We want a CNC vertical knee mill for job shops, repair shops and training rooms. They do one-offs and short runs, partly by hand and partly from a program. The control drives the table sideways and in and out; the operator sets the height and drills by hand. Plan on 2,500 a year. It's a mid-priced workhorse: cost matters, but it must last. It runs daily among chips and iron dust, cutting dry, and wear has to be adjusted out on site.

We need at least 650 x 250 mm of powered travel, 350 mm of height and 110 mm of drilling stroke. Work weighs up to 300 kg and needs 900 x 200 mm of flat table, 400 mm under the spindle and 420 mm of reach from the column. It must also cut faces and holes tilted up to 75 degrees to either side and 40 forward and back. Cutting pushes sideways with 1.8 kN, drilling up with 800 N. Rapids: 2 m/min. Spindle speeds: 75 to 3,500 rpm, adjustable while it turns, with 120 N m at the slow end. For boring, add an automatic down-feed of 0.05 mm a turn or finer that lets go at a set depth. Raising the full load by hand may take 100 N.

It has to take R8 tools (7/16-20 thread) and clamps for 16 mm T-slots at 63.5 mm spacing. It bolts to four 5/8 inch anchors, 508 mm across and 724 mm front to back, and runs on 230 V three-phase, 10 A. Keep it under 1,200 kg and 2.3 m high. An emergency stop by the operator must cut all drives, and nothing may restart by itself after a stop or a power cut.

---

## What the cutter and the work ask

Three cases size the machine.

- **Feed.** The work and about 150 kg of table and drive (estimate) rub on iron ways: 450 kg x 9.81 x 0.15 = 0.66 kN. With 1.8 kN of cutting, each axis needs about 2.5 kN.
- **Tilt clamps.** With the quill down and a cutter 60 out, the side force acts 168 + 127 + 60 = 355 mm below the swivel axis: 1.8 kN x 0.355 m = 640 N m.
- **Lift.** Work, knee, saddle, table and drives come to about 700 kg (estimate), or 7 kN on the elevating screw.

## Tilting the spindle, not 300 kg of work

The column carries a turning turret, a sliding ram, a forked joint for the nod and a round flange for the swivel. Worms move both tilts; bolts hold them.

| Choice | Taken | Alternative, and why it loses |
|---|---|---|
| Angled work | tilting head on a ram | tilting table: it would have to swing 300 kg |
| Spindle speed | variable cones and a back gear | step pulleys: no change while running. Inverter with the same back gear: 8.3 N m x 7.2 = 60 N m at low speed, under 120 |
| Feed | 2 N m servo, 2:1 belt, ball screw of 5 lead | direct drive: 2 x 2π x 0.9 / 0.005 = 2.3 kN, too little. Acme screw at 26%: 1.3 kN even with the belt |
| Guides | scraped dovetails with taper gibs | rolling guides: wear can't be adjusted out on site |

## Ways that can be tightened

All slides have 55 degree dovetails 30 high. The three driven or cranked slides have gibs tapering 1:100, so 20 mm of screw travel gives 0.2 mm of adjustment: 0.08 closes the play as built, 0.12 is left for wear. Felts wipe the column's and knee's ways, and three overlapping plates cover the knee's mouth. A hand pump oils these three slides and both ball nuts.

The feed gives 2 N m x 2 x 2π x 0.9 / 0.005 m = 4.5 kN. At 1,200 motor rpm it could reach 600 x 5 = 3,000 mm/min; we rate it at 42.5 mm/s, or 2,550 mm/min.

## Lifting by hand

An 18:36 bevel pair turns a 1 1/4-5 Acme screw, so one crank turn raises the knee 5.08 / 2 = 2.54 mm. At 26% screw efficiency the 200 mm crank takes 7,000 x 2.54 / (2π x 0.26 x 200) = 54 N, a little more with the bevels' losses. The screw's lead angle is about 3 degrees, so it holds the load by itself.

## From 72 to 4,050 rpm with one 1.5 kW motor

The upper spindle cone moves 22 mm, which takes the belt's pitch radius there from about 37 to 93. On 247 centres the motor's radius follows from 86 to 28, giving about 4,050 to 515 rpm direct. The back gear divides by 47/23 x 74/21 = 7.2, so low range runs from 562 down to 72 rpm. A 19:76 pair fits the same centres, but it divides by 8.17 and would leave out 495 to 515 rpm.

At 72 rpm, 1.5 kW is 199 N m before losses. The gear pair then carries 2.7 kN on a 14 mm face of module 2. That is about 290 MPa at the tooth root, so both gears are alloy steel. Their flanks see about 1,150 MPa, and tempered 42CrMo4 lasts only to about 800, so hardening of the teeth must be settled before release.

## Quill, drilling and boring

The 85.7 mm quill runs in a honed bore; 132 of its 259 mm stay inside at full stroke. A pair of 7207 angular contact bearings sits at the nose and a 6206 at the tail. The lever acts at about 206 mm on a pinion of 12 mm radius: 800 x 12 / 206 = 47 N.

Worms of 25:1 and 40:1 with three gear ratios feed 0.038, 0.075 or 0.151 mm a turn. A ball clutch set to slip at 11 N m limits the push to 11 / 0.012 = 0.92 kN. The depth nut trips it.

## Making 2,500 a year

| Pieces | Material | Process, and what it asks |
|---|---|---|
| Column, knee, saddle, table, turret, ram, adapter, quill housing | cast iron GJL-300 | sand cast, all but the table round cores, stress relieved, machined: 1:50 draft, machining stock |
| Belt housing | aluminium A356 | sand cast, machined |
| Gear housing, belt base, Y drive housing, handwheels, pendant case | aluminium A356 | gravity die cast: steeper draft, 1.5 stock where a face is cut |
| Spindle; quill | 20MnCr5; 42CrMo4 | turned; spindle case-hardened, quill chromed, both ground |
| Bull gear, countershaft | 42CrMo4 | turned, hobbed; hardening to be settled |
| Elevating screw; nut | C45; bronze CuSn12 | turned, threaded |
| T-bolts, 10,000 a year | 23MnB4 | cold headed, rolled thread |
| Guards, wipers, cabinet | steel DC01 | laser cut; cabinet folded and welded |

We buy motors, ball screws, bearings, belts, mitre gears, springs, switchgear, display, quill scale, oil pump and fasteners.

## Stopping, and staying stopped

The pendant swings on an arm from the ram and carries the stop button. Its two contacts feed a safety relay that drops the main contactor and the servos' enable. The relay closes again only by a reset button on the cabinet, and only if the contactor has really opened. The motor's overload relay resets only by hand; an automatic one would switch the drives' supply back on as the motor cooled.

The spindle switch on the head has a contactor of its own, held in by its incoming lines and closed only by its start button. Without it, pressing reset with the switch left on would start the spindle.

The motor has a spring-applied brake that closes when its current goes; without it the spindle would coast until someone pulled the hand brake. At 4,050 rpm the cones, gears and rotor load the motor like 0.2 kg m² (estimate), so 15 N m stops them in 0.2 x 181 / 15 = 2.4 s. With the range lever in neutral the spindle still turns by hand.

## Order of assembly

1. Column, turret clamp, pedestal, elevating screw and nut.
2. Knee from above, then gib, bevels, crank and lock.
3. Chip guards, saddle, nut yoke, ball screws, table, servos and belts.
4. Turret, ram and adapter.
5. Lower head built on the bench and hung on its four T-bolts.
6. Gear housing, back gear, pulleys, belt housing, motor, speed dial and drawbar.
7. Pendant, cabinet and cables.

## Check against the brief

| Target | Verdict |
|---|---|
| Powered travel 650 x 250 | met: 762 x 305 |
| Height 350, stroke 110 | met: 406 and 127 |
| Flat table 900 x 200 | met: 1,032 x 227 between the chip troughs |
| 400 under the spindle, 420 reach | met: 457 with the knee down; 479 with the ram out |
| Tilt 75 and 40 degrees | met: 90 and 45; swing the pendant arm aside before a full side tilt |
| 300 kg of work | to be tested: at one end of travel the table's middle hangs 412 mm off the knee's |
| 1.8 kN sideways | feed met with the work central, 4.5 against 2.5 kN; to be tested with 300 kg at the table's ends, where tipping adds friction. Swivel clamp: four M12 at 40 kN x 0.15 x 68 mm = 1.6 kN m against 0.64, plus about 0.25 from a tilted head's weight; turret clamp: four M12 at 40 kN x 0.15 x at least 145 mm = 3.5 kN m against 1.8 x 0.704 = 1.3 with the ram out; nod and ram clamps to be tested |
| 800 N drilling | met by hand; clutch setting to be tested |
| Rapids 2 m/min | met: 2.55 |
| 75 to 3,500 rpm, set while running | span met only by estimate: about 72 to 4,050, set while running within each range, and the ranges overlap from 515 to 562; the belt's radii are estimates and the slow end has 4% in hand, so both ends are to be tested. Missed between the ranges, as the range lever moves only at rest. Will the buyer accept one stop to change range? |
| 120 N m at the slow end | met: 191 N m at 75 rpm before losses; gear life hangs on hardened teeth; gear and belt life to be tested |
| 0.05 mm a turn, stops at depth | 0.038 met; trip accuracy to be tested |
| 100 N at the crank | under 60 N by estimate with the load central, more toward the ends of travel, where tipping adds friction; to be tested |
| R8, T-slots, anchors | met: made to those sizes |
| 230 V, 10 A | met when running: 6 for the motor, 0.2 for its brake and contactor, 2.3 and 0.3 make 8.8 A in the busiest phase; starting current to be tested |
| 1,200 kg, 2.3 m | 1,015 kg, to be weighed; height met: 2.13 m upright, 2.15 at the worst tilt, with 80 mm of it for the motor's brake |
| Stop, no restart | met in the circuit: after a stop, a power cut or an overload the spindle waits for its start button; the brake's 2.4 s from 4,050 rpm is to be tested, and so is whether the servos stay still after a reset until the operator starts them |
| Wear adjusted on site | met for the slides, but the wipers come off to reach the knee's and saddle's gib screws; missed for the back gear's belt, which has no tensioner |
| Lasts in daily chips and iron dust | not shown: wear of the ways and ball nuts, and the sealing of the electrics, are to be tested in dust |
| 2,500 a year, middle price | processes chosen for it; not costed, which must be done before release |

One weak spot can't stay. The cutter has no guard: it needs a clear swing-away shield on the head, with a switch that stops the spindle when it opens. Still to be worked out is how the shield follows the cutter down 127 mm of quill travel and yet clears the table, which the raised knee brings to 51 mm under the spindle's nose. Its switch belongs in the coil circuit of the spindle's contactor, so that closing the shield starts nothing; that cable needs a path too.

The back gear's belt stays open too: it runs on fixed centres, so it can't be tensioned as it wears. It needs a tension roller, or the buyer's word that fitting a new belt will do.

A weak spot I accept: changing the wide belt means taking off the motor and the belt housing.

The model that follows doesn't have the shield or the roller yet. Both hold up its release, and so do the hardening of the back gear's teeth, the costing and the buyer's answer on the range change.

design.py (build123d, millimetres) builds the pieces and their assembly, and ends with product, the parts list, where each made piece names the folder of its shop programs. Its other words: bodies: what moves as one, the first standing still; joins: how the copies of a body hold; joints: a tree, each at 0 in the pose drawn; after: joints that move first; stops: copies that meet at the end of a range; loops: pins that close a linkage; couples: gears, screws, belts and cables; followers: pushed along until they touch; springs: their two ends; cables: drawn only; order: each copy with the way it comes from, and how far; show: about six seconds of the product at work; stands: false if it is held, hung or bolted down; mounted: what a wall, door or bench holds; along: threaded on before the wire is fixed; pushed: stays until it is moved on; bends: pressed aside as the other moves; in_place: wound, tied or threaded where it sits; yearly: how many are made in a year; spec: the ratings, loads, sizes and flows of such a product; turn: leaves its place by turning; lead: screwed in along its way; drives: what moves each axis; tools: tool points with their payload; harnesses: wires and cables with their ends, holds and runs, cut to length; tolerances: datums, sizes and fits that matter, by piece. Part 1 of 11:

FILE: design.py
"""CNC vertical knee mill: turret type, variable-speed head, servo-driven table and saddle.

+x points to the operator and +y to his right, so the table's X travel runs along y and the saddle's Y travel along x.
Castings have the origin of their module; turned pieces lie along their own z.
"""

from functools import cache
from math import acos, asin, atan, atan2, cos, degrees, hypot, pi, radians, sin, sqrt, tan

from build123d import *


X, Y, Z, ORIGIN = Vector(1, 0, 0), Vector(0, 1, 0), Vector(0, 0, 1), (0, 0, 0)
ADD, CUT, KEEP = Mode.ADD, Mode.SUBTRACT, Mode.INTERSECT
BOTH, ALL = (-1, 1), (-1500, 1500)


def polar(r, angle):
    return r * cos(radians(angle)), r * sin(radians(angle))


def circle_of(d, count, start=0):
    return [polar(d / 2, start + 360 * k / count) for k in range(count)]


def belt_centres(teeth, pitch, length):
    """The centre distance at which a toothed belt of that pitch length is taut."""
    straight, step = length - pitch * sum(teeth) / 2, pitch * (teeth[1] - teeth[0]) / pi
    return round((straight + sqrt(straight ** 2 - 2 * step ** 2)) / 4, 1)


def corners(u, v, about=(0, 0)):
    return [(about[0] + i * u, about[1] + j * v) for i in BOTH for j in BOTH]


# ---- Standard parts
CLEAR = {3: 3.4, 4: 4.5, 5: 5.5, 6: 6.6, 8: 9, 10: 11, 12: 13, 16: 17.5}
PITCH = {3: 0.5, 4: 0.7, 5: 0.8, 6: 1, 8: 1.25, 10: 1.5, 12: 1.75, 16: 2}
CAP_HEAD = {3: (5.5, 2.5), 4: (7, 3), 5: (8.5, 4), 6: (10, 5), 8: (13, 6), 10: (16, 8), 12: (18, 10)}  # across, key
HEXAGON = {5: (8, 3.5, 4.7), 6: (10, 4, 5.2), 8: (13, 5.3, 6.8), 10: (16, 6.4, 8.4), 12: (18, 7.5, 10.8), 16: (24, 10, 14.8)}  # flats, head, nut
WASHER = {6: (6.4, 12, 1.6), 8: (8.4, 16, 1.6), 10: (10.5, 20, 2), 12: (13, 24, 2.5), 16: (17, 30, 3)}
CLINCH_NUT, STANDOFF_D = {4: (5.4, 7.9, 2), 6: (8.7, 11, 4)}, {3: 4.2, 5: 7.1}  # hole, body, height
BEARING = {6004: (20, 42, 12), 6007: (35, 62, 14), 6008: (40, 68, 15), 6011: (55, 90, 18), 6203: (17, 40, 12), 6204: (20, 47, 14),
           6206: (30, 62, 16), 6306: (30, 72, 19), 6908: (40, 62, 12), 7204: (20, 47, 14), 7207: (35, 72, 17)}
KEY = {15: (5, 5, 3), 17: (5, 5, 3), 22: (6, 6, 3.5), 24: (8, 7, 4), 40: (12, 6, 3.9), 58: (16, 10, 6)}  # DIN 6885 by shaft: width, height, depth; 40 is the low form, for a hollow shaft
TAB_WASHER_T, TAB_SLOT = 1.25, (6, 2.5)  # DIN 5406 MB7 and MB8: thickness; width and depth of the slot for the inner tab
RUN, SNUG, PRESS = 0.06, 0.02, 0.04  # play, light and firm interference, on the diameter
KEY_PLAY, SLIDING_KEY_PLAY = 0.02, 0.2
TICK_D, TICK_DEPTH, TICK_MAJOR = 1, 0.15, 1.6
DRAFT, DIE_DRAFT, STOCK, DIE_STOCK = 0.02, 0.035, 5, 1.5  # slopes and machining stock of sand and die castings
CREASE = sin(radians(10))  # a flatter corner needs no fillet
EDGE_BREAK, CAST_BREAK = 0.5, 1.5  # where a hand meets a cut edge: a milled chamfer, or a bevel that is cast on
OIL_HOLE, GALLERY_D, GALLERY_PLUG, OIL_GROOVE, DRILL_POINT = 3, 5, (6, 9), (4, 1), 118

# ---- Dovetails
WAY_H, WAY_ANGLE, WAY_PLAY, WAY_RELIEF = 30, 55, 0.04, (3, 1.5)
WAY_SLOPE = 1 / tan(radians(WAY_ANGLE))
COLUMN_WAY, KNEE_WAY, TABLE_WAY, RAM_WAY = 89, 79, 71, 62  # half widths at the root
GIB_T, GIB_TAPER, GIB_SCREW_OUT, GIB_NOTCH, GIB_NOTCH_DEPTH, GIB_EDGES = 12, 0.01, 9, (6, 11), 5, (0.5, WAY_H + 0.9)
GIB_TRAVEL, GIB_SCREW_L = 20, 42  # 8 of the travel close the play, the rest takes up wear
GIB_HEAD_ROOM, GIB_THREAD = (23, GIB_NOTCH[1] + GIB_TRAVEL), (8, GIB_NOTCH[0] + GIB_SCREW_L + GIB_TRAVEL + 2)

# ---- Column: origin on the floor under the turret's axis
BASE_REAR, BASE_FRONT, BASE_HALF, BASE_H, BASE_R, BASE_WALL = -269, 652, 305, 121, 80, 16
BASE_BOW, BASE_TAPER, BASE_RIB = 16, 0.06, 14
ANCHOR_BOSS = 26
ANCHORS = corners(362, 254, (228, 0))  # 5/8 inch bolts on 28 1/2 x 20 inches
COLUMN_H, COLUMN_WALL, COLUMN_FACE, COLUMN_FACE_HALF, COLUMN_WAY_Z = 1215, 19, 195, 145, (250, 1052)
# z, rear, front, half width, rear and front radius
COLUMN_ROWS = [(100, 252, 222, 284, 112, 95), (150, 251, 200, 245, 104, 95), (230, 249, 191, 221, 100, 95), (400, 243, 191, 209, 102, 95), (600, 232, 191, 202, 106, 95),
               (800, 218, 191, 195, 116, 98), (960, 205, 191, 192, 138, 114), (1085, 195, 191, 191, 172, 166), (1170, 191, 191, 191, 189, 189)]
NAME_PLATE_AT, NAME_PLATE_SIZE, NAME_PLATE_RIVETS = (32, -194, 957), (128, 72, 1), corners(58, 30)
TURRET_D, TURRET_SPIGOT, COLUMN_LIP = 381, 290, 30
DOOR_X, DOOR_Z, DOOR_Y, DOOR_T = (-86, 90), (236, 504), 226, 6
DOOR_PIN, DOOR_LUGS, DOOR_LUG_H, DOOR_LATCH, LATCH_BOSS = (-100, 236), (268, 432), 20, (48, 370), 12.3
ELEVATE_X, PEDESTAL_FOOT, PEDESTAL_H, PEDESTAL_FLANGE, NUT_BORE = 440, 123, 355, 20, (45, 68)
PEDESTAL_SCREWS, ELEVATING_NUT_SCREWS = [(0, -54), (0, 54)], circle_of(59, 3)
ACME_D, ACME_PITCH, ELEVATING_NUT_Z = 31.75, 5.08, (-50, 12)  # 1 1/4-5 Acme

# ---- Knee: origin on the elevating screw's axis, level with the top of the ways
KNEE_TOP, KNEE_RANGE = 870, (-194, 212)
KNEE_REAR, KNEE_FRONT, KNEE_STEP, KNEE_H, KNEE_HALF, KNEE_WALL = COLUMN_FACE - ELEVATE_X, 365, 285, 470, 152, 16
CRANK_Z, CRANK_ANGLE, CRANK_BOSS, CRANK_INNER, CRANK_R, CRANK_LEAN, CRANK_DOGS = -118, -30, 362, 64, 200, 26, 9
CRANK_CORE_D = 34  # the crank's boss and tube are cast hollow
BEVEL_MODULE, BEVEL_TEETH, BEVEL_FACE, BEVEL_HUBS, BEVEL_BORES, BEVEL_RECESS = 2.5, (18, 36), 15, (27, 42), (15, 22), 46
THRUST_Z, THRUST_SCREWS, CUP_SCREWS = -175, circle_of(94, 3, 60), circle_of(70, 3, 30)
KNEE_LOCK, KNEE_LOCK_THROW, KNEE_CAM_D, KNEE_LOCK_X, HANDLE_STEM = (-120, -220), 1.5, 12.5, KNEE_REAR + 15, 10
KNEE_WIPER_SCREWS = [(9, 143), (26, 143)]
GUARD_HALF, GUARD_T, GUARD_PLAY = 72, 1.5, 1
UPPER_GUARD, MIDDLE_GUARD, LOWER_GUARD = (-140, 185), (-202, 228), (-202, 320)  # their ends, from the saddle's origin
MIDDLE_GUARD_RUN, LOWER_GUARD_RUN = 201, 98  # how far the yoke drags them
PUMP_X, PUMP_Z, PUMP_OUT, PUMP_SIZE = -168, -325, 48, (114, 80, 125)
PUMP_SCREWS, TANK_SCREWS, KNEE_OIL_PORT = [(-42, 46), (42, 46)], corners(49, 32), (KNEE_REAR + 24, -KNEE_HALF, -85)
HOSE_PORT, HOSE_WAY, TUBE_PORT = (39, 20, 30), Vector(-0.8, 0, 0.6), (-40, 12, 24)

# ---- Saddle: origin under the table's middle line, level with the knee's top
SADDLE_X, SADDLE_RANGE = 430, (-62, 243)
SADDLE_REAR, SADDLE_FRONT, SADDLE_HALF, SADDLE_FOOT, SADDLE_H, SADDLE_PARTING, SADDLE_TROUGH = -125, 170, 245, 152, 75, 18, 20
YOKE_HALF, YOKE_SEAT, YOKE_FLANGE, YOKE_SCREWS, YOKE_OIL_Y = (28, 40), 16, (69, 14), corners(60, 15), 10
SADDLE_WIPER_SCREWS, FELT_T, WIPER_T = [(y, 9) for y in (-120, -45, 45, 120)], 4, 1.5
TABLE_LOCK, TABLE_LOCK_LEAN, SADDLE_LOCK_X, SADDLE_LOCK_Y, LOCK_SHANK, LOCK_SPLAY, PLUNGER_HOLE = (170, 35), 30, 80, -222, 58, 15, 10.2
LOCK_SWING = {"saddle": 97, "table": 241, "quill": 116}  # from tight until the handle lies against the machine
MANIFOLD_X, MANIFOLD_Z, MANIFOLD_SCREWS, MANIFOLD_INLET = -38, -22, (-36, 36), (-56, -9, 0)
OIL_UNITS, OIL_ROOT, OIL_LEAN, OIL_TUBE_SEAT, OIL_UNIT_L, OIL_BEND_R, OIL_RISER = range(-24, 25, 12), Vector(0, -11, 0), 30, 25, 33, 16, 29
OIL_WAY = Vector(0, *polar(1, 270 - OIL_LEAN))
OIL_BEND = OIL_ROOT + OIL_WAY * (OIL_UNIT_L + 6) + Vector(0, *polar(OIL_BEND_R, 180 - OIL_LEAN))

# ---- Table: origin in the middle of its top
TABLE_L, TABLE_W, TABLE_T, TABLE_Y, TABLE_RANGE = 1219, 229, 60, 80, (-492, 270)
TABLE_END, TABLE_TOP = TABLE_L / 2, KNEE_TOP + SADDLE_H + TABLE_T
SLOT_PITCH, SLOT_W, SLOT_HEAD, SLOT_Z, TROUGH_Y = 63.5, 16, 28, (-28, -17), (516, 541)  # T-slot 16
FRONT_SLOT_Z, FRONT_SLOT_W = -42, 10
END_SCREWS = [(s * x, z) for s in BOTH for x, z in ((82, -45), (60, -72))]
TABLE_STOP_X, TABLE_STOP_Y = -62, 560

# ---- Feed drives: along each ball screw from its bearing shoulder
SCREW_D, SCREW_LEAD, SEAT_D, END_D, THRUST_HOLE = 32, 5, 20, 17, 38
BELT_FORM = {5: (1.14, 1.8, 1.6, 2.1), 8: (1.37, 2.4, 2.6, 3.4)}  # 5M and 8M: pitch less outside diameter, the belt's back, radius and depth of the grooves
FEED_TEETH, FEED_BELT_PITCH, X_BELT_L, Y_BELT_L, TAKE_UP = (20, 40), 5, 435, 940, 4  # each servo slides by TAKE_UP both ways
X_SCREW_Z, X_SHOULDER, X_TAIL = -80, -615, 614  # on the table
Y_SCREW_Z, Y_SHOULDER, Y_SCREW_L = -50, 345, 475  # on the knee
X_MOTOR_Z, Y_MOTOR_Z = (z - belt_centres(FEED_TEETH, FEED_BELT_PITCH, length) for z, length in ((X_SCREW_Z, X_BELT_L), (Y_SCREW_Z, Y_BELT_L)))
BALL_NUT_SCREWS = [polar(32.5, a) for a in (-45, 0, 45, 135, 180, 225)]  # ball nut 32
PAIR_W, PULLEY_AT, PULLEY_L, BELT_AT, FEED_BELT_W, HOLDER_L, WHEEL_HUB = 28, 34, 37, 52, 15, 44, 30
RETAINER_NOSE, RETAINER_T, PULLEY_FLANGES, FLANGE_T = 0.5, 5.5, (37, 68), 1.5
RETAINER_SCREWS, SERVO_SCREWS = circle_of(62, 3, 90), circle_of(72, 4, 45)
SERVO_D, SERVO_L, SERVO_SPIGOT, SERVO_SHAFT, SERVO_GLAND, SERVO_GLAND_LEAN, SERVO_GLAND_TIP = 100, 226, 50, 14, 190, 35, 78
X_HOUSING_L, X_PLATE_T, X_COVER_SCREWS = 92.5, 10, corners(42, 34)
X_PLATE_SCREWS = [(s * x, z) for s in BOTH for x, z in ((55, -17), (56, -96), (47, -180), (38, -266))]
Y_HOUSING_L, Y_HOUSING_HALF, Y_HOUSING_Z, Y_COVER_T, Y_SPIGOT = 54, 62, (-560, -8), 3, (82, 26)
Y_HOUSING_SCREWS = corners(45, 24, (0, Y_SCREW_Z - 2))
Y_COVER_SCREWS = [(s * 55, z) for s in BOTH for z in (-110, -300, -490)]
HANDWHEEL_D, HANDLE_R, DIAL_D, DIAL_TICKS = 156, 60, 80, 100
DIAL_SCALE = ([360 * (k + 0.5) / DIAL_TICKS for k in range(DIAL_TICKS)], 3, 5)  # angles, length, every how many is longer

# ---- Turret (origin on the column's top) and ram (origin on the turret's top)
TURRET_H, TURRET_RIM, TURRET_HALF, TURRET_BOLTS, SPIDER_T = 121, 53, (180, 128), corners(45, 108), 28
RAM_RANGE, RAM_LOCKS, RAM_LOCK_Z, RAM_GIB_T, RAM_STOPS, RAM_STOP_Y = (-86, 219), (-75, 75), -20, 8, (-272, 235), -45
RAM_MODULE, RAM_TEETH, RAM_RACK_Y, RAM_RACK_SCREWS, RAM_RACK_H, RAM_BOSS_Y = 2, 18, 40, (-256, 122), 14, 192
RAM_RACK_Z, RAM_RACK_GAPS = -WAY_H - 5, range(-38, 18)
RAM_PINION_Z = RAM_RACK_Z + RAM_MODULE - RAM_MODULE * RAM_TEETH / 2
RAM_REAR, RAM_FRONT, RAM_LUG, RAM_HALF, FORK_HALF, EAR_R, TONGUE_HALF = -312, 255, -388, 88, 92, 80, 55
RAM_LUG_Z, RAM_LUG_HALF, RAM_RAIL = (49, 124), 62, (32, 54)
RAM_CORE_X, RAM_CORE_HOLES, RAM_WALL, EYE_BOLT_X = (-255, 105), (-190, -70, 50), 18, 20
RAM_ROWS = [(RAM_REAR, RAM_HALF, 66, 128, 14), (-120, RAM_HALF, 79, 171, 68), (70, RAM_HALF, 79, 171, 68), (205, 94, 93, 178, 8)]  # x, half foot, half width, top, radius
PIVOT_X, PIVOT_Z, PIVOT_D, NOD_BOLT_R, NOD_BOLT_ANGLES, NOD = 280, 100, 28, 52, (60, 180, 300), 45
NOD_MODULE, NOD_TEETH, NOD_WORM_D, NOD_WORM_L, NOD_PIN_Z, NOD_SECTOR, NOD_SECTOR_W = 2, 90, 26, 40, 26, 13, 18
NOD_WORM_X, NOD_WORM_HUB = PIVOT_X - (NOD_MODULE * NOD_TEETH + NOD_WORM_D) / 2, 31.6
ADAPTER_L, FLANGE_D, FLANGE_HALF, HEAD_SPIGOT, T_SLOT_R, T_BOLT_ANGLES, SWIVEL = 125, 184, 86, 100, 68, (39, 141, 219, 321), 90
# The head on its side puts 245 N m on the swivel gear: 5.3 kN on hardened teeth, and two dowels in shear
SWIVEL_MODULE, SWIVEL_TEETH, SWIVEL_WORM_D, SWIVEL_WORM_L, SWIVEL_GEAR_X, SWIVEL_GEAR_W, WORM_BORE, WORM_BUSH_THREAD, WORM_BUSH_HEAD = 2, 46, 21, 35.8, 89, 18, 26, 28, 32
SWIVEL_WORM_Z, SWIVEL_GEAR_SCREWS, SWIVEL_GEAR_DOWELS, SWIVEL_DOWEL_SLIP = (SWIVEL_MODULE * SWIVEL_TEETH + SWIVEL_WORM_D) / 2, circle_of(60, 3, 90), circle_of(60, 2), 8.03
T_BOLTS, NOD_BOLTS = [polar(T_SLOT_R, a) for a in T_BOLT_ANGLES], [polar(NOD_BOLT_R, a) for a in NOD_BOLT_ANGLES]

# ---- Head: origin where the spindle's axis crosses the swivel's
HEAD_BACK, HEAD_FRONT, HEAD_HALF, HEAD_BOTTOM, HEAD_TOP = -80, 52, 68, -141, 186
T_BOLT_L, T_BOLT_THREAD, T_BOLT_HEAD = HEAD_FRONT - HEAD_BACK + 26, 28, (18, 20, 8)
SPINDLE_X, HEAD_Z = PIVOT_X + ADAPTER_L - HEAD_BACK, COLUMN_H + TURRET_H + PIVOT_Z
QUILL_D, QUILL_TOP, QUILL_TRAVEL, NOSE_Z, SPINDLE_TOP, DRAWBAR_TOP = 85.7, 118, 127, -168, 400, 486
NOSE_BEARINGS, TAIL_BEARING, QUILL_SEAT = (-128, -71), 92, QUILL_D + 0.03
R8_MOUTH, R8_BORE, R8_ANGLE, R8_L, DRAWBAR_D, CUTTER_D = 31.75, 24.13, 16.85, 101.6, 11.11, 10  # R8, 7/16-20
SPLINE = (6, 23, 28, 6)  # ISO 14: count, root, outside, width
QUILL_MODULE, QUILL_TEETH, PINION_Z = 1.5, 16, -18
QUILL_RACK_X = QUILL_MODULE - QUILL_D / 2
PINION_X = QUILL_RACK_X - QUILL_MODULE * QUILL_TEETH / 2
LEVER_Y, LEVER_D, LEVER_L, LEVER_RISE, LEVER_SPLAY, LEVER_HUB_HALF = 124, 12, 210, 54, 11, 12.5
INDEX_HOLES, INDEX_T, INDEX_PIN, INDEX_PULL, INDEX_SPRING_L = circle_of(32, 6, 180), 12, 6, 6.5, 16  # the lever is pulled out against a spring and set in another hole
INDEX_Y, PINION_END = LEVER_Y - LEVER_HUB_HALF - INDEX_T / 2, LEVER_Y + LEVER_HUB_HALF + INDEX_SPRING_L
STOP_X, STOP_Z, STOP_FRONT, STOP_NUT_Z, QUILL_LOCK = 70, (20, 44), 84, -125, (48, -124)
SCALE_X, SCALE_POSTS, READER_SCREWS = 118, (-130, 82), [(-15, 32), (15, 32)]
FEED_BOX, FEED_BOX_Y, FEED_SHAFT, CLUTCH_FACE, TRIP_ROD = (-29, 84), -92, (-72, 12), -88, (-107, -18)
FEED_COVER_SCREWS, CLUTCH_COVER_SCREWS = corners(31, 34), [(-70, 24), (-18, -32)]
TRIP_SCREWS, FEED_LEVER_PIVOT, SPRING_COVER_SCREWS = [(8, -60), (24, -60)], (58, -52), circle_of(56, 2, 70)
GEAR_TOP, BELT_FOOT, BELT_DECK, BELT_TOP, BELT_FRONT_R, BELT_REAR_R, BELT_WALL = 248, 258, 394, 442, 126, 110, 6
COUNTER_X, MOTOR_X = -95, -247
BACK_MODULE, BACK_TEETH, BACK_W, BACK_PINION_Z, BULL_Z, BULL_BORE, BULL_HUB = 2, (21, 74), 14, 206, 227, 58, 19
BACK_BELT_TEETH, BACK_BELT_PITCH, BACK_BELT_W, BACK_BELT_Z, BACK_RIM = (23, 47), 8, 30, 270.5, 15.5  # a 480 belt is taut at the back gears' centres
COUNTER_TOP, COUNTER_KEYS, COUNTER_KEY_L, COUNTER_FLANGE, COUNTER_BOSS, BELT_WELL = 284, (0, 180), 25, 124, 52, 252.5
HUB_BEARINGS, COUNTER_BEARINGS, PULLEY_BEARINGS, SHIFT_BEARING = (175, 211), (192, 244), (291, 438), 392
VARI_Z, VARI_PITCH_R, VARI_W, VARI_T, VARI_ANGLE, SPINDLE_DISC_D, MOTOR_DISC_D = 352, 63, 36, 12, 11, 204, 180
GEAR_HOUSING_SCREWS, BELT_BASE_SCREWS = circle_of(124, 3, 60), [polar(98, a) for a in (40, 115, 245, 320)]
BELT_HOUSING_SCREWS = [polar(119, a) for a in (-80, -25, 25, 80)] + [(-170, -76), (-170, 76)]
BRIDGE_SCREWS, TOP_CAP_SCREWS, MOTOR_BOLTS = [(10, -78), (10, 78), (78, 0)], circle_of(96, 3), circle_of(202, 4, 45)
# Two dowels each set gear housing, belt housing and brake bearing cap to the base, so that their bearings line up
GEAR_HOUSING_DOWELS, BELT_HOUSING_DOWELS, BRIDGE_DOWELS = [polar(98, a) for a in (70, 290)], [polar(119, a) for a in (66, 294)], [polar(78, a) for a in (55, 258)]
DOWEL_SLIP, DOWEL_POSITION = 6.05, 0.04  # each dowel is tight in the lower casting, and the upper one slips onto it
MOTOR_D, MOTOR_H, MOTOR_SPIGOT, MOTOR_SHAFT = 211, 304, 184, 24  # the height includes the brake
DIAL_BOX_X, DIAL_BOX_HALF, DIAL_BOX_Z, DIAL_BOX_SCREWS = (131, 165), 62, (232, 350), corners(50, 30, (0, 308))
SPEED_MODULE, SPEED_TEETH, SPEED_WORM_D, SPEED_WORM_L, SPEED_X, SPEED_DIAL_Z = 1.25, 36, 16, 24, 143, 290
SPEED_WORM_Z = SPEED_DIAL_Z - (SPEED_MODULE * SPEED_TEETH + SPEED_WORM_D) / 2
ROCKER_X, ROCKER_Z, TRUNNION_Y, CHAIN_X, CHAIN_R, DRUM_D, SPEED_SWING, SPEED_STOP_R = -95, 403, 48, 111, 8.5, 14, (-170, 150), 11
RANGE_Z, RANGE_SHIFT, RANGE_SWING, RANGE_FACE, RANGE_D = 168, 21, 150, 92, 28
RANGE_PIN = (RANGE_SHIFT / 2 / tan(radians(RANGE_SWING / 2)), RANGE_SHIFT / 2)
BRAKE_ANGLE, BRAKE_Z, BRAKE_FACE, BRAKE_SWING = -54, 288, BELT_FRONT_R + 10, 25
PULLEY_COVER_SCREWS, BRIDGE_TOP, DRUM_R, SHOE_PIVOT, SHOE_HOOK, SHOE_WEB, BRAKE_CAM = circle_of(100, 3), 298, 75, (-60, 11), (58, 20), 9.5, (58, 70)
SWITCH_AT, SWITCH_SIZE, SWITCH_PLATE_SCREWS, SWITCH_SCREWS = (-98, -132, 345), (70, 68, 86), [(-40, 318), (-40, 372)], [(0, -28), (0, 28)]
SWITCH_PAD_Z, SWITCH_SHAFT, SWITCH_GLANDS, SWITCH_CONTACTOR_H = (306, 384), (-40, 14), [(-46, -8), (-18, 6)], 54

# ---- Power quill feed, 0.038, 0.075 and 0.151 a turn: worm, mitres, sliding cluster, reversing mitres, worm
FEED_MODULE, DRIVE_WORM_D, CRADLE_TEETH, CRADLE_Z, CRADLE_BORE, CARRIER_Z, FEED_WORM_D, OVERLOAD_TEETH = 1, 60, 25, 138, 29, 118.5, 20, 40
MITRE_MODULE, MITRE_BACK, REVERSE_THROW, REVERSE_D = 1.25, {16: 16, 20: 21}, 7, 9
CLUSTER_TEETH, CLUSTER_FACE, CLUSTER_LEVELS, CLUSTER_D, FEED_SHIFT, FEED_ROOM = (18, 27, 36), 5, (18, 12.5, -13), 14, 7, (56, 115)
CLUSTER_X, CLUSTER_Y, CLUSTER_CENTRES = -(DRIVE_WORM_D + FEED_MODULE * CRADLE_TEETH) / 2, -54, FEED_MODULE * CLUSTER_TEETH[1]
CLUSTER_ANGLE = degrees(asin((FEED_SHAFT[0] - CLUSTER_Y) / CLUSTER_CENTRES))
REVERSE_X, FORK_Z, FORK_ROD = CLUSTER_X + polar(CLUSTER_CENTRES, CLUSTER_ANGLE)[0], FEED_BOX[1] - FEED_SHIFT, (-48, -78)
SLOW_GEAR_Z, MIDDLE_GEAR_Z, FAST_GEAR_Z = (FORK_Z + z + k * FEED_SHIFT for z, k in zip(CLUSTER_LEVELS, (2, 1, 0)))
FEED_PINS = (FEED_SHAFT[1] + MITRE_BACK[20] - 3, FAST_GEAR_Z - 4, MIDDLE_GEAR_Z + 9)
SELECTOR_STOP_R, SELECTOR_DETENT_R, SELECTOR_ARM, REVERSE_DETENT_X, RANGE_DETENT_Y = 11, 20, 35, 28.5, 74
DRIVE_WORM_L, ENGAGE_THROW, ENGAGE_GROOVE_Y, ENGAGE_STOP_Y, ENGAGE_DETENT_Y = 9, 16, 30, 35, 54
DETENT = {8: (16, 4.5, 3.5), 3: (7, 1.5, 1.2)}  # ball plungers by thread: length, ball, and the notch that it sits in
# The feed lever pushes the trip rod's ramp over the overload clutch, whose three balls then enter the worm wheel; they slip at 11 N m.
# The trip plunger's cone holds the lever until a hand pushes it back, or the quill's stop knob drives the micrometer screw down:
# by the micrometer nut when it feeds down, by the reverse trip lever at the top of its stroke.
CLUTCH_Y, CLUTCH_THROW, CLUTCH_BALLS, CLUTCH_BALL_D, CLUTCH_FLATS, CLUTCH_FLOOR, CLUTCH_STACK, RELEASE_SEAT = -79.5, 2.3, circle_of(29, 6, 30), 6, 12, (7, 9.5), 5.3, -68
FEED_LEVER_SWING, FEED_LEVER_FINGER, FEED_LEVER_L, TRIP_FLAT, TRIP_ROD_X, TRIP_SPRING_X = 14, 30, 50, 2.6, (-60, 51, 72), 30
TRIP_THROW = FEED_LEVER_FINGER * sin(radians(FEED_LEVER_SWING))
LATCH_Y, LATCH_LIFT, LATCH_SPRING_Z, TRIP_ARM_Z, TRIP_ARM_T = -77, 1.5, (-82, -66), HEAD_BOTTOM - 2, 6
LATCH_TIP, LATCH_CONE, UPPER_LUG_FACE, REVERSE_TRIP_PIVOT, REVERSE_TRIP_T, OVERLOAD_FACES = 2.2, 60, 79, (10, 53), 4, (-4, 8)
OIL_CUPS = [(32, 69, 131), (10, HEAD_HALF, 60)]  # for the spindle and the quill

# ---- Control: the arm's origin is its pivot on the bracket, the pendant's the middle of its face
ARM_PAD, ARM_PAD_Z, ARM_PIVOT, ARM_FOOT, ARM_PAD_SCREWS = 85, 176, (-25, 170), 217, [(0, -20), (0, 20)]  # on the ram
ARM_TUBE, ARM_L, ARM_END, ARM_HEADING, PENDANT_HEADING, FRICTION_T = 60, 590, 24, 26.5, 48, 2
PIVOT_SHANK = ARM_TUBE + FRICTION_T + 0.7
PIVOT_SOCKET = (PIVOT_SHANK + 10, PIVOT_SHANK + 19)
ARM_SWING, PENDANT_SWING, SWING_STOP_R, HANGER_X, HANGER_SCREWS, HANGER_EYE, ARM_TIES = (0, 90), (-15, 75), 23, 105, (-32, 0, 32), (35, 40), (200, 300)
TIE_SLOTS = [(x, HANGER_EYE[1] + 6 * s) for x in ARM_TIES for s in BOTH]
ARM_STOP, PENDANT_STOP = polar(SWING_STOP_R, ARM_HEADING + sum(ARM_SWING) / 2), polar(SWING_STOP_R, 180 + ARM_HEADING - PENDANT_HEADING - sum(PENDANT_SWING) / 2)
PENDANT_SIZE, PENDANT_R, PANEL_T, PENDANT_PIVOT, PENDANT_DROP, PENDANT_WALL = (305, 110, 232), 12, 6, 156, 1, 4
PANEL_SCREWS, CLEVIS_SCREWS, PILLAR_L = corners(138, 100), corners(18, 11, (0, -44)), PENDANT_SIZE[1] - PANEL_T - PENDANT_WALL
SCREEN_AT, SCREEN_SIZE, KEYPAD_AT, KEYPAD_SIZE, KEY_PITCH = (-45, 15), (150, 134), (86, 15), (72, 150), 16
SOFT_KEYS = [(19 * (k - 3.5), -82) for k in range(8)]
NUMBER_KEYS = [(KEY_PITCH * (i - 1.5), 62 - KEY_PITCH * j) for j in (0, 1, 4.5, 5.5, 6.5, 7.5) for i in range(4)] + [(s * KEY_PITCH / 2, 10) for s in BOTH]
STOP_PITCH, STOP_BUTTON_AT, STOP_BUTTON_WAY = 4.5, ((62 - PANEL_T) * DIE_DRAFT - PENDANT_SIZE[0] / 2, 62, 4), Vector(-1, DIE_DRAFT, 0).normalized()
PENDANT_GLAND_AT, KEYPAD_TAIL, DISPLAY_SOCKET = (90, PENDANT_SIZE[1], 30), (-45, -76.5), (5, 15, -20)
BOARD_T, CONTROL_BOARD_SIZE, CONTROL_BOARD_AT, CONTROL_BOARD_SCREWS = 1.6, (130, 90), (-20, 98, 30), corners(60, 40)

# ---- Cabinet: origin in the middle of its back, y outward
CABINET_AT, CABINET_SIZE, CABINET_SCREWS, SHEET_T, CABINET_FLANGE = (-5, 215, 715), (370, 150, 370), corners(70, 150, (-35, 0)), 1.5, 20
LID_SCREWS, LID_GAP, GASKET_T = [(s * (CABINET_SIZE[0] / 2 - 11), z) for s in BOTH for z in (-155, 0, 155)], 2, 3
SOCKET_HOLES, SOCKET_L, SOCKET_SHANK, PLUG_L, EARTH_STUD, RESET_HOLE = [(60, z) for z in range(-140, 141, 56)], 20, 12, 64, (128, 60), (110, 140)
PLATE_SIZE, PLATE_BACK, PLATE_T, PLATE_SCREWS = (320, 320), 14, 2.5, [(-124, 122), (82, 122), (-45, -151), (152, -151)]
PLATE_FACE, RAIL_Z, RAIL_X, RAIL_H, RAIL_SCREWS = PLATE_BACK + PLATE_T, 66, (-129, 157), 7.5, (-111, 145)  # rail EN 60715, 35 x 7.5
DUCT_W, DUCT_H, DUCT_SLOT, DUCT_PITCH, DUCT_X, DUCT_Z, DUCT_L, TERMINAL_Y = 25, 60, 9, 14, -145, (-12, 145), (316, 290), 46
# On the rail: x, width, height, depth, poles and their pitch
SWITCHGEAR = {"Earth block": (-111, 30, 56, 40, 5, 5), "Isolator": (-77, 36, 68, 56, 3, 10), "Breaker": (-35.5, 45, 90, 70, 3, 14), "Contactor": (10.5, 45, 78, 90, 5, 8.5),
              "Fuse block": (42, 16, 72, 56, 2, 8), "Power supply": (68.5, 35, 90, 55, 2, 6), "Overload relay": (109.5, 45, 78, 80, 5, 8.5), "Safety relay": (144.5, 22.5, 90, 90, 6, 3.5)}
TRANSFORMER_AT, TRANSFORMER_SIZE = (19, -92), (132, 60)
INTERFACE_BOARD_SIZE, INTERFACE_BOARD_AT, INTERFACE_BOARD_SCREWS = (72, 116), (-91, PLATE_BACK + 10, -98), corners(31, 53)

# ---- Sockets on the boards: reference, place and nets
LINK, SERVO_BUS, SCALE_LINES = ["+12V_LINK", "GND", "BUS_A", "BUS_B"], ["BUS_A", "BUS_B", "ENABLE", "GND"], ["+5V", "GND", "SCALE_A", "SCALE_B", "SCALE_REF"]
STOP_LOOPS = ["S11", "S12", "S21", "S22"]  # the stop button's two channels, which pass no board
KEY_LINES = [f"{line}{k}" for line in ("ROW", "COLUMN") for k in range(1, 7)]
INTERFACE_SOCKETS = {"supply": ("J1", (12, -46), ["+12V", "GND"]), "coil": ("J2", (-8, -46), ["STOP_IN", "COIL"]), "pendant": ("J3", (-22, -14), LINK),
                     "scale": ("J4", (-22, -32), SCALE_LINES), "y servo": ("J5", (-22, 8), SERVO_BUS), "x servo": ("J6", (-22, 36), SERVO_BUS),
                     "safety": ("J8", (23.5, -45), ["+12V", "GND", "STOP_OUT", "STOP_IN"])}
# JST series and poles: only the two servo leads, which have one pin-out, fit each other's socket
INTERFACE_PLUGS = {"supply": ("XH", 2), "coil": ("XH", 3), "safety": ("XH", 4), "scale": ("XH", 5), "pendant": ("XH", 6), "y servo": ("PH", 4), "x servo": ("PH", 4)}
CONTROL_SOCKETS = {"link": ("J1", (48, 0), LINK), "display": ("J3", (25, 28), ["+12V_LINK", "GND", "LCD_TX", "LCD_RX"]),
                   "keypad": ("J4", (KEYPAD_TAIL[0] - CONTROL_BOARD_AT[0], -39), KEY_LINES)}

# ---- Cables
SERVO_CABLE_D, PENDANT_CABLE_D, SCALE_CABLE_D, CLAMP_EYE, CLAMP_H, CLIP_EYE = 12, 10, 5, (15, 11), 22, (0, 11, 3.5)
CLAMP_SPOTS = [((86, -212, 428), -Y, Vector(-1, 0, 0.25)), ((-235, 0, 610), -X, Y)]  # on the column: place, outward, along
HEAD_CLIP, BRACKET_CLIP, RAM_CLIP = (-40, HEAD_HALF, 96), (ARM_PAD, -45, ARM_PAD_Z + 24), (-150, 0, 173)


# ---------------------------------------------------------------- Features


def plane(origin=ORIGIN, way=Z, across=None):
    """A plane that looks along way; its x lies along across, or else along x (along y if way is x)."""
    if across is None:
        across = Y if abs(way.X) > 0.99 else X - way * way.X
    return Plane(origin, across, way)


def at(origin=ORIGIN, way=Z, across=None):
    return plane(origin, way, across).location


def heading(angle):
    return Vector(*polar(1, angle), 0)


def outline(points):
    """A sketch through corners (u, v) or (u, v, radius)."""
    spots, turns = [Vector(p[0], p[1]) for p in points], []
    for k, p in enumerate(points):
        here = spots[k]
        if len(p) < 3 or not p[2]:
            turns.append([here])
            continue
        back, on = (spots[k - 1] - here).normalized(), (spots[(k + 1) % len(spots)] - here).normalized()
        half = acos(back.dot(on)) / 2
        turns.append([here + back * (p[2] / tan(half)), here + (back + on).normalized() * (p[2] / sin(half) - p[2]), here + on * (p[2] / tan(half))])
    edges = []
    for turn, following in zip(turns, turns[1:] + turns[:1]):
        if len(turn) == 3:
            edges.append(Edge.make_three_point_arc(*turn))
        if (turn[-1] - following[0]).length > 1e-6:
            edges.append(Edge.make_line(turn[-1], following[0]))
    return Face(Wire(edges))


def oblong(us, vs, r=0):
    return [(us[0], vs[0], r), (us[1], vs[0], r), (us[1], vs[1], r), (us[0], vs[1], r)]


def span(half, middle=0):
    return middle - half, middle + half


def mirrored(points, flip=0):
    """Half an outline and its mirror image, in u (flip 0) or in v (flip 1)."""
    return points + [tuple(-c if k == flip else c for k, c in enumerate(p)) for p in reversed(points)]


def two_lobes(r0, far, r1, past=None):
    """The outline of a belt round a circle at the origin and another at x = far, which is negative; past: where it leaves the first."""
    lean = degrees(asin((r0 - r1) / -far))
    (x0, y0), (x1, y1) = polar(r0, 90 + (past or lean)), polar(r1, 90 + lean)
    return Face(Wire([Edge.make_three_point_arc((x0, -y0), (r0, 0), (x0, y0)), Edge.make_line((x0, y0), (far + x1, y1)),
                      Edge.make_three_point_arc((far + x1, y1), (far - r1, 0), (far + x1, -y1)), Edge.make_line((far + x1, -y1), (x0, -y0))]))


def across(axis, sketch, level):
    """The sketch set square to an axis; u and v are y, z across X; x, z across Y; x, y across Z."""
    face = outline(sketch) if isinstance(sketch, list) else sketch
    return Pos(axis * level) * ((Plane.YZ if axis == X else Plane.XZ if axis == Y else Plane.XY) * face)


def prism(axis, sketch, ends, mode=ADD):
    extrude(across(axis, sketch, min(ends)), abs(ends[1] - ends[0]), dir=axis, mode=mode)


def blend(axis, rows, mode=ADD, ruled=False):
    """A loft through (level, sketch) rows."""
    add(Solid.make_loft([across(axis, sketch, level).outer_wire() for level, sketch in rows], ruled), mode=mode)


def inset(points, by):
    """The corners (u, v) or (u, v, radius) of an outline drawn in on all sides."""
    spots, out = [Vector(p[0], p[1]) for p in points], []
    hand = 1 if sum(a.cross(b).Z for a, b in zip(spots, spots[1:] + spots[:1])) > 0 else -1
    for k, p in enumerate(points):
        a, b = (spots[k] - spots[k - 1]).normalized(), (spots[(k + 1) % len(spots)] - spots[k]).normalized()
        moved = spots[k] + Z.cross(a + b) * (hand * by / (1 + a.dot(b)))
        out.append((moved.X, moved.Y, max(p[2] - (by if hand * a.cross(b).Z > 0 else -by), 0.5) if len(p) > 2 and p[2] else 0))
    return out


def drafted(axis, points, parting, *ends, slope=DRAFT, mode=ADD):
    """Extrudes an outline from the parting to each end, narrowing by the draft."""
    blend(axis, [(level, inset(points, abs(level - parting) * slope)) for level in sorted((parting, *ends))], mode, True)


def ridged(half, vs, r=0):
    """An oblong with the draft of a parting on u = 0."""
    (low, high), lean = vs, half * DRAFT
    return [(0, low), (half, low + lean, r), (half, high - lean, r), (0, high), (-half, high - lean, r), (-half, low + lean, r)]


def sharp_edges(sense, box):
    """The part's outside (1) or inside (-1) corners whose middles lie within xs, ys and zs."""
    sides = {}
    for face in faces():
        for edge in face.edges():
            if edge.length > 0.01 and all(low <= c <= high for c, (low, high) in zip(edge @ 0.5, box)):
                sides.setdefault(edge, []).append(face.normal_at(edge @ 0.5))
    return [edge for edge, normals in sides.items() if sense * normals[0].cross(normals[-1]).dot(edge % 0.5) > CREASE]


def cove(r, xs=ALL, ys=ALL, zs=ALL):
    """Fillets inside corners."""
    fillet(sharp_edges(-1, (xs, ys, zs)), r)


def ease(r, xs=ALL, ys=ALL, zs=ALL):
    """Rounds outside corners."""
    fillet(sharp_edges(1, (xs, ys, zs)), r)


def folded(axis, contour, ends, t=SHEET_T):
    """Sheet inside a contour (u, v) that turns left by right angles, bent at a radius of its thickness."""
    spots = [Vector(*p) for p in contour]
    inward = [Z.cross(b - a).normalized() * t for a, b in zip(spots, spots[1:])]
    inner = [tuple(p + a + b)[:2] for p, a, b in zip(spots, [Vector(), *inward], [*inward, Vector()])]
    rounded = lambda points, r: [points[0], *((*p, r) for p in points[1:-1]), points[-1]]
    prism(axis, rounded(contour, 2 * t) + rounded(inner, t)[::-1], ends)


def pad(places, way, d, length, slope=2 * DRAFT, mode=ADD):
    """A cast boss, from its tip to its root."""
    for place in places if isinstance(places, list) else [places]:
        turned([(0, 0), (d / 2, 0), (d / 2 + length * slope, length), (0, length)], place, way, mode)


def block(xs, ys, zs, r=0, axis=Z, mode=ADD):
    """A box whose edges along the axis have the radius r."""
    us, vs, ends = (ys, zs, xs) if axis == X else (xs, zs, ys) if axis == Y else (xs, ys, zs)
    prism(axis, oblong(us, vs, r), ends, mode)


def boss(places, way, d, length, mode=ADD):
    with Locations(*[at(p, way) for p in (places if isinstance(places, list) else [places])]):
        Cylinder(d / 2, length, align=(Align.CENTER, Align.CENTER, Align.MIN), mode=mode)


def bore(places, way, d, depth):
    boss(places, way, d, depth, CUT)


def screw_holes(places, way, size, depth, sunk=0):
    """Clearance holes, counterbored for a cap screw if sunk."""
    bore(places, way, CLEAR[size], depth)
    if sunk:
        bore(places, way, CAP_HEAD[size][0] + 1, sunk)


def machined(cuts):
    """Cuts a casting's table of features: faces (outward, xs, ys, zs), pockets (outward, outline, top and floor), sections (axis, outline, ends) and holes (places, way, d, depth)."""
    waste = []

    def cut(feature, *sizes):
        with BuildPart(mode=Mode.PRIVATE) as chips:
            feature(*sizes)
        waste.append(chips.part)

    for _, *box in cuts.get("faces", ()):
        cut(block, *box)
    for way, points, ends in cuts.get("pockets", []) + cuts.get("sections", []):
        cut(prism, Vector(*map(abs, way)), points, ends)
    for places, way, d, depth in cuts.get("drilled", ()):
        for place in places if isinstance(places, list) else [places]:
            cut(turned, [(0, 0), (d / 2, 0), (d / 2, depth), (0, depth + d / 2 / tan(radians(DRILL_POINT / 2)))], place, way)
    for kind in ("bored", "reamed", "tapped"):
        for hole in cuts.get(kind, ()):
            cut(boss, *hole[:4])
    add(waste, mode=CUT)


def oil_groove(way, level, us, vs):
    """A table's row for a groove in a way, round the line between two points."""
    r, depth = OIL_GROOVE[0] / 2, OIL_GROOVE[1]
    return way, oblong((us[0] - r, us[1] + r), (vs[0] - r, vs[1] + r), r), (level, level - depth * sum(way))


def edge_breaks(axis, ends, edges, over=4):
    """A table's rows for chamfers along an axis; an edge is its place (u, v) and the signs of the way that it points."""
    reach = EDGE_BREAK + over
    return [(axis, [(u - i * reach, v + j * over), (u + i * over, v - j * reach), (u + i * over, v + j * over)], ends) for u, v, i, j in edges]


def on(axis, level, spots, about=(0, 0)):
    """A pattern of (u, v) as points on the plane across an axis."""
    flat = [(u + about[0], v + about[1]) for u, v in spots]
    return [(level, u, v) if axis == X else (u, level, v) if axis == Y else (u, v, level) for u, v in flat]


def turned(profile, origin=ORIGIN, way=Z, mode=ADD):
    """Revolves corners (r, z) or (r, z, radius)."""
    revolve(at(origin, way) * (Plane.XZ * outline(profile)), Axis(origin, way), mode=mode)


def stepped(start, *steps, hole=0, edge=0.5):
    """A shaft or sleeve along z from start, by (diameter, end) steps, with both ends chamfered."""
    profile, z = [], start
    for d, end in steps:
        profile += [(d / 2, z), (d / 2, end)]
        z = end
    (r0, _), (r1, _) = profile[0], profile[-1]
    if edge:
        profile = [(r0 - edge, start), (r0, start + edge), *profile[1:-1], (r1, z - edge), (r1 - edge, z)]
    turned([(hole / 2, start), *profile, (hole / 2, z)])


def thread_relief(d, shoulder, side, pitch=None):
    """The undercut of a thread along z, on that side of its shoulder."""
    pitch = pitch or PITCH[d]
    turned(oblong((round(d / 2 - 0.75 * pitch, 1), d / 2), sorted((shoulder, shoulder + side * 2 * pitch))), mode=CUT)


def lead_in(d, level):
    """Chamfers the upper end of a seat along z."""
    turned([(d / 2, level - 1), (d / 2, level), (d / 2 - 0.5, level)], mode=CUT)


def hexagon(flats, ends, mode=ADD):
    prism(Z, circle_of(flats / cos(pi / 6), 6), ends, mode)


def keyseat(d, middle, length):
    width, _, depth = KEY[d]
    block((d / 2 - depth, d), span(width / 2), span(length / 2, middle), width / 2, X, CUT)


def keyway(d, ends, play=KEY_PLAY, angle=0):
    width, height, depth = KEY[d]
    prism(Z, Rot(Z=angle) * outline(oblong((0, d / 2 - depth + height + 0.3), span((width + play) / 2))), ends, CUT)


def ticks(place, r, angles, length, major):
    """Engraves a scale on a rim of radius r, from the place's plane along its z."""
    marks = [place * Rot(Z=a) * Solid.make_cylinder(TICK_D / 2, length * (1 if k % major else TICK_MAJOR), Plane((r - TICK_DEPTH + TICK_D / 2, 0, 0))) for k, a in enumerate(angles)]
    add(marks, mode=CUT)


def arc_slot(origin, r, angles, width, depth, way=Z):
    """Cuts a slot round the origin, in which a pin limits a swing."""
    with BuildSketch(plane(origin, way), mode=Mode.PRIVATE) as slot:
        SlotArc(Edge.make_circle(r, start_angle=angles[0], end_angle=angles[1]), width)
    extrude(slot.sketch, depth, dir=way, mode=CUT)


def dog_gaps(count, d, ends, start=0):
    """Cuts the gaps of a dog clutch, each two degrees wider than a dog."""
    half = 90 / count + 0.5
    for k in range(count):
        a = start + 360 * k / count
        prism(Z, [polar(2, a - half), polar(d, a - half), polar(d, a + half), polar(2, a + half)], ends, CUT)


def flank(module, teeth, backlash):
    """A 20 degree involute from root to tip, as (radius, half the tooth's angle)."""
    pitch_r, pressure = module * teeth / 2, radians(20)
    base, root, tip = pitch_r * cos(pressure), pitch_r - 1.25 * module, pitch_r + module
    half = lambda r: degrees((pi * module - backlash) / 4 / pitch_r + tan(pressure) - pressure - tan(acos(base / r)) + acos(base / r))
    working = [(r, half(r)) for r in (max(base, root), pitch_r, tip)]
    return [(root, half(base))] * (root < base) + working


def toothed(side, teeth, only=None):
    """The outline of a wheel with a tooth on +x; only: the numbers of a sector's teeth."""
    edges, numbers = [], only or range(teeth)
    for k in numbers:
        a = 360 * k / teeth
        up, down = [polar(r, a - h) for r, h in side], [polar(r, a + h) for r, h in reversed(side)]
        edges += [Edge.make_line(*up[:2])] * (len(side) > 3) + [Edge.make_three_point_arc(*up[-3:])]
        edges += [Edge.make_three_point_arc(up[-1], polar(side[-1][0], a), down[0]), Edge.make_three_point_arc(*down[:3])] + [Edge.make_line(*down[-2:])] * (len(side) > 3)
        if only and k == numbers[-1]:
            edges += [Edge.make_line(down[-1], (0, 0)), Edge.make_line((0, 0), edges[0] @ 0)]
        else:
            edges.append(Edge.make_three_point_arc(down[-1], polar(side[0][0], a + 180 / teeth), polar(side[0][0], a + 360 / teeth - side[0][1])))
    return Face(Wire(edges))


def spur_teeth(module, teeth, ends, phase=0):
    prism(Z, Rot(Z=phase) * toothed(flank(module, teeth, 0.12 * module), teeth), ends)


def wheel_teeth(place, module, teeth, worm_d, width, only=None):
    """A worm wheel about the place's z, its teeth leaning by the lead angle of a right-hand worm."""
    face, twist = toothed(flank(module, teeth, 0.25 * module), teeth, only), degrees(width / worm_d / teeth)
    add(place * Solid.make_loft([(Pos(Z=s * width / 2) * Rot(Z=s * twist) * face).outer_wire() for s in BOTH], True))


def worm_thread(module, pitch_d, length, cut=True):
    """A single right-hand thread about z, with a groove on +x at z = 0."""
    lead, r = pi * module, pitch_d / 2
    half = lambda out: lead / 4 + 0.03 * module + out * tan(radians(20))
    groove = Plane.XZ * outline(mirrored([(r - 1.25 * module, -half(-1.25 * module)), (r + 1.2 * module, -half(1.2 * module))], 1))
    turn = Solid.sweep(groove, Wire([Edge.make_helix(lead, lead, r)]), is_frenet=True)
    boss((0, 0, -length / 2), Z, pitch_d + 2 * module, length)
    reach = int(length / 2 / lead) + 2 if cut else 0
    for k in range(-reach, reach):
        add(Pos(Z=(k + 0.25) * lead) * Rot(Z=90) * turn, mode=CUT)


def worm_ends(module, pitch_d, length):
    """Chamfers take the feather edges off the thread."""
    root = pitch_d / 2 - 1.5 * module
    for s in BOTH:
        turned([(root, s * length / 2), (root + 3 * module, s * length / 2), (root + 3 * module, s * (length / 2 - 2 * module))], mode=CUT)


def bevel_teeth(teeth, mate, hub_d, back, module=BEVEL_MODULE, face=BEVEL_FACE, cut=True):
    """A straight bevel gear with its apex at the origin and its hub's end at z = back."""
    cone, reach = atan2(teeth, mate), module * hypot(teeth, mate) / 2
    virtual = teeth / cos(cone)
    side = [(tan(cone + atan((r - module * virtual / 2) / reach)), h / cos(cone)) for r, h in flank(module, virtual, 0.16 * module)]
    spot = lambda out, f=1: (f * (reach * sin(cone) + out * cos(cone)), f * (reach * cos(cone) - out * sin(cone)))
    toe, tip, rim = 1 - face / reach, 0.95 * module, -3 * module
    turned([(0, spot(rim * 0.6, toe)[1]), spot(rim * 0.6, toe), spot(tip, toe), spot(tip), spot(rim), (hub_d / 2, spot(rim)[1]), (hub_d / 2, back), (0, back)])
    if cut:
        blend(Z, [(z, toothed([(z * t, h) for t, h in side], teeth)) for z in (4 * module, back + 1)], KEEP, True)


def rack_gaps(place, module, numbers, width):
    """Cuts a rack along the place's x, teeth toward its y, with a gap on the pitch line at its origin."""
    half = lambda out: pi * module / 4 + 0.03 * module + out * tan(radians(20))
    gap = Solid.extrude(outline(mirrored([(half(-1.25 * module), -1.25 * module), (half(1.2 * module), 1.2 * module)])), Z * width)
    add([place * Pos(k * pi * module, 0, -width / 2) * gap for k in numbers], mode=CUT)


def pulley_d(teeth, pitch=FEED_BELT_PITCH):
    return pitch * teeth / pi - BELT_FORM[pitch][0]


def pulley_grooves(teeth, ends, pitch=FEED_BELT_PITCH):
    rim, (r, depth) = pulley_d(teeth, pitch) / 2, BELT_FORM[pitch][2:]
    groove = Solid.extrude(across(Z, oblong((rim - depth, rim + 2), span(r), r), ends[0]), Z * (ends[1] - ends[0]))
    add([Rot(Z=360 * k / teeth) * groove for k in range(teeth)], mode=CUT)


def servo_slots(level):
    """The outlines in which a servo's spigot and screws slide to tension its belt."""
    slot = lambda u, v, d: oblong(span(d / 2, u), span(d / 2 + TAKE_UP, level + v), d / 2)
    return [slot(0, 0, SERVO_SPIGOT), *(slot(u, v, CLEAR[6]) for u, v in SERVO_SCREWS)]


def spline_outline(play=0):
    count, root, outside, width = SPLINE
    side = [(d / 2, degrees(asin((width + play) / d))) for d in (root + play, outside + play)]
    edges = []
    for k in range(count):
        a, (r0, h0), (r1, h1) = 360 * k / count, *side
        edges += [Edge.make_line(polar(r0, a - h0), polar(r1, a - h1)), Edge.make_three_point_arc(polar(r1, a - h1), polar(r1, a), polar(r1, a + h1)),
                  Edge.make_line(polar(r1, a + h1), polar(r0, a + h0)), Edge.make_three_point_arc(polar(r0, a + h0), polar(r0, a + 180 / count), polar(r0, a + 360 / count - h0))]
    return Face(Wire(edges))


def way_half(root, height):
    return root + height * WAY_SLOPE


def gib_back(root, along, height=WAY_H / 2):
    """How far a taper gib's back lies from the middle of its dovetail."""
    return way_half(root, height) + WAY_PLAY + GIB_T - along * GIB_TAPER


def gib_screw_spot(root, depth):
    return gib_back(root, 0) + GIB_SCREW_OUT, WAY_H / 2, depth


def male_way(root, side, reach):
    """What is cut away at one side of a dovetail, as (across, height): flat, relief, flank, land and chamfer."""
    tip, high, deep = way_half(root, WAY_H - 2), *WAY_RELIEF
    relief = [(root + 4, 0), (root + 4, -deep), (root - 1, -deep), (root - 1, high), (way_half(root, high), high)]
    land = [(tip, WAY_H - 2), (tip, WAY_H - EDGE_BREAK), (tip - EDGE_BREAK - 10, WAY_H + 10)]
    return [(side * u, v) for u, v in [(reach, 0), *relief, *land, (reach, WAY_H + 10)]]


def male_ways(place, root, reach, ends):
    """Cuts both sides of a dovetail along the place's z, high along its y."""
    add([place * Solid.extrude(across(Z, male_way(root, s, reach), ends[0]), Z * (ends[1] - ends[0])) for s in BOTH], mode=CUT)

def female_section(root, along):
    return [(-way_half(root, -1) - WAY_PLAY, -1), (gib_back(root, along, -1), -1), (gib_back(root, along, WAY_H + 1), WAY_H + 1), (-way_half(root, WAY_H + 1) - WAY_PLAY, WAY_H + 1)]


def female_way(place, root, length):
    """Cuts a dovetail along the place's z, deep along its y, with the taper gib's room and its screw's thread on +x."""
    add(place * Solid.make_loft([across(Z, female_section(root, z), z).outer_wire() for z in (-10, length + 10)], True), mode=CUT)
    bore(*gib_screw_hole(place, root, *GIB_THREAD))


def gib_screw_hole(place, root, d, depth):
    return place.from_local_coords(gib_screw_spot(root, 0)), place.z_dir, d, depth


# ---------------------------------------------------------------- Places of the modules

KNEE, SADDLE, TABLE = Pos(ELEVATE_X, 0, KNEE_TOP), Pos(SADDLE_X, 0, KNEE_TOP), Pos(SADDLE_X, TABLE_Y, TABLE_TOP)
PEDESTAL, TURRET, RAM = Pos(ELEVATE_X, 0, PEDESTAL_FOOT), Pos(0, 0, COLUMN_H), Pos(0, 0, COLUMN_H + TURRET_H)
ADAPTER, HEAD, CABINET = Pos(PIVOT_X, 0, HEAD_Z), Pos(SPINDLE_X, 0, HEAD_Z), Pos(*CABINET_AT)
COUNTER, MOTOR = HEAD * Pos(COUNTER_X, 0, 0), HEAD * Pos(MOTOR_X, 0, 0)
CRANK_WAY, BRAKE_WAY = heading(CRANK_ANGLE), heading(BRAKE_ANGLE)
CRANK = KNEE * at((0, 0, CRANK_Z), CRANK_WAY, -Z)
ELEVATOR = KNEE * Rot(Z=CRANK_ANGLE + 180 / BEVEL_TEETH[1])
KNEE_SLIDE = plane((KNEE_REAR, 0, -WAY_H), -Z, Y)  # each at its gib's thick end
SADDLE_SLIDE = plane((SADDLE_FRONT, 0, -WAY_H), -X, -Y)
TABLE_SLIDE = plane((0, -SADDLE_HALF, SADDLE_H), Y, X)
COLUMN_WAYS = plane((COLUMN_FACE, 0, 0), Z, -Y), COLUMN_WAY, COLUMN_FACE_HALF + 15, (COLUMN_WAY_Z[0] - 26, COLUMN_WAY_Z[1] + 26)
KNEE_WAYS = plane((0, 0, -WAY_H), X, Y), KNEE_WAY, KNEE_HALF + 5, (KNEE_REAR - 1, KNEE_FRONT + 1)
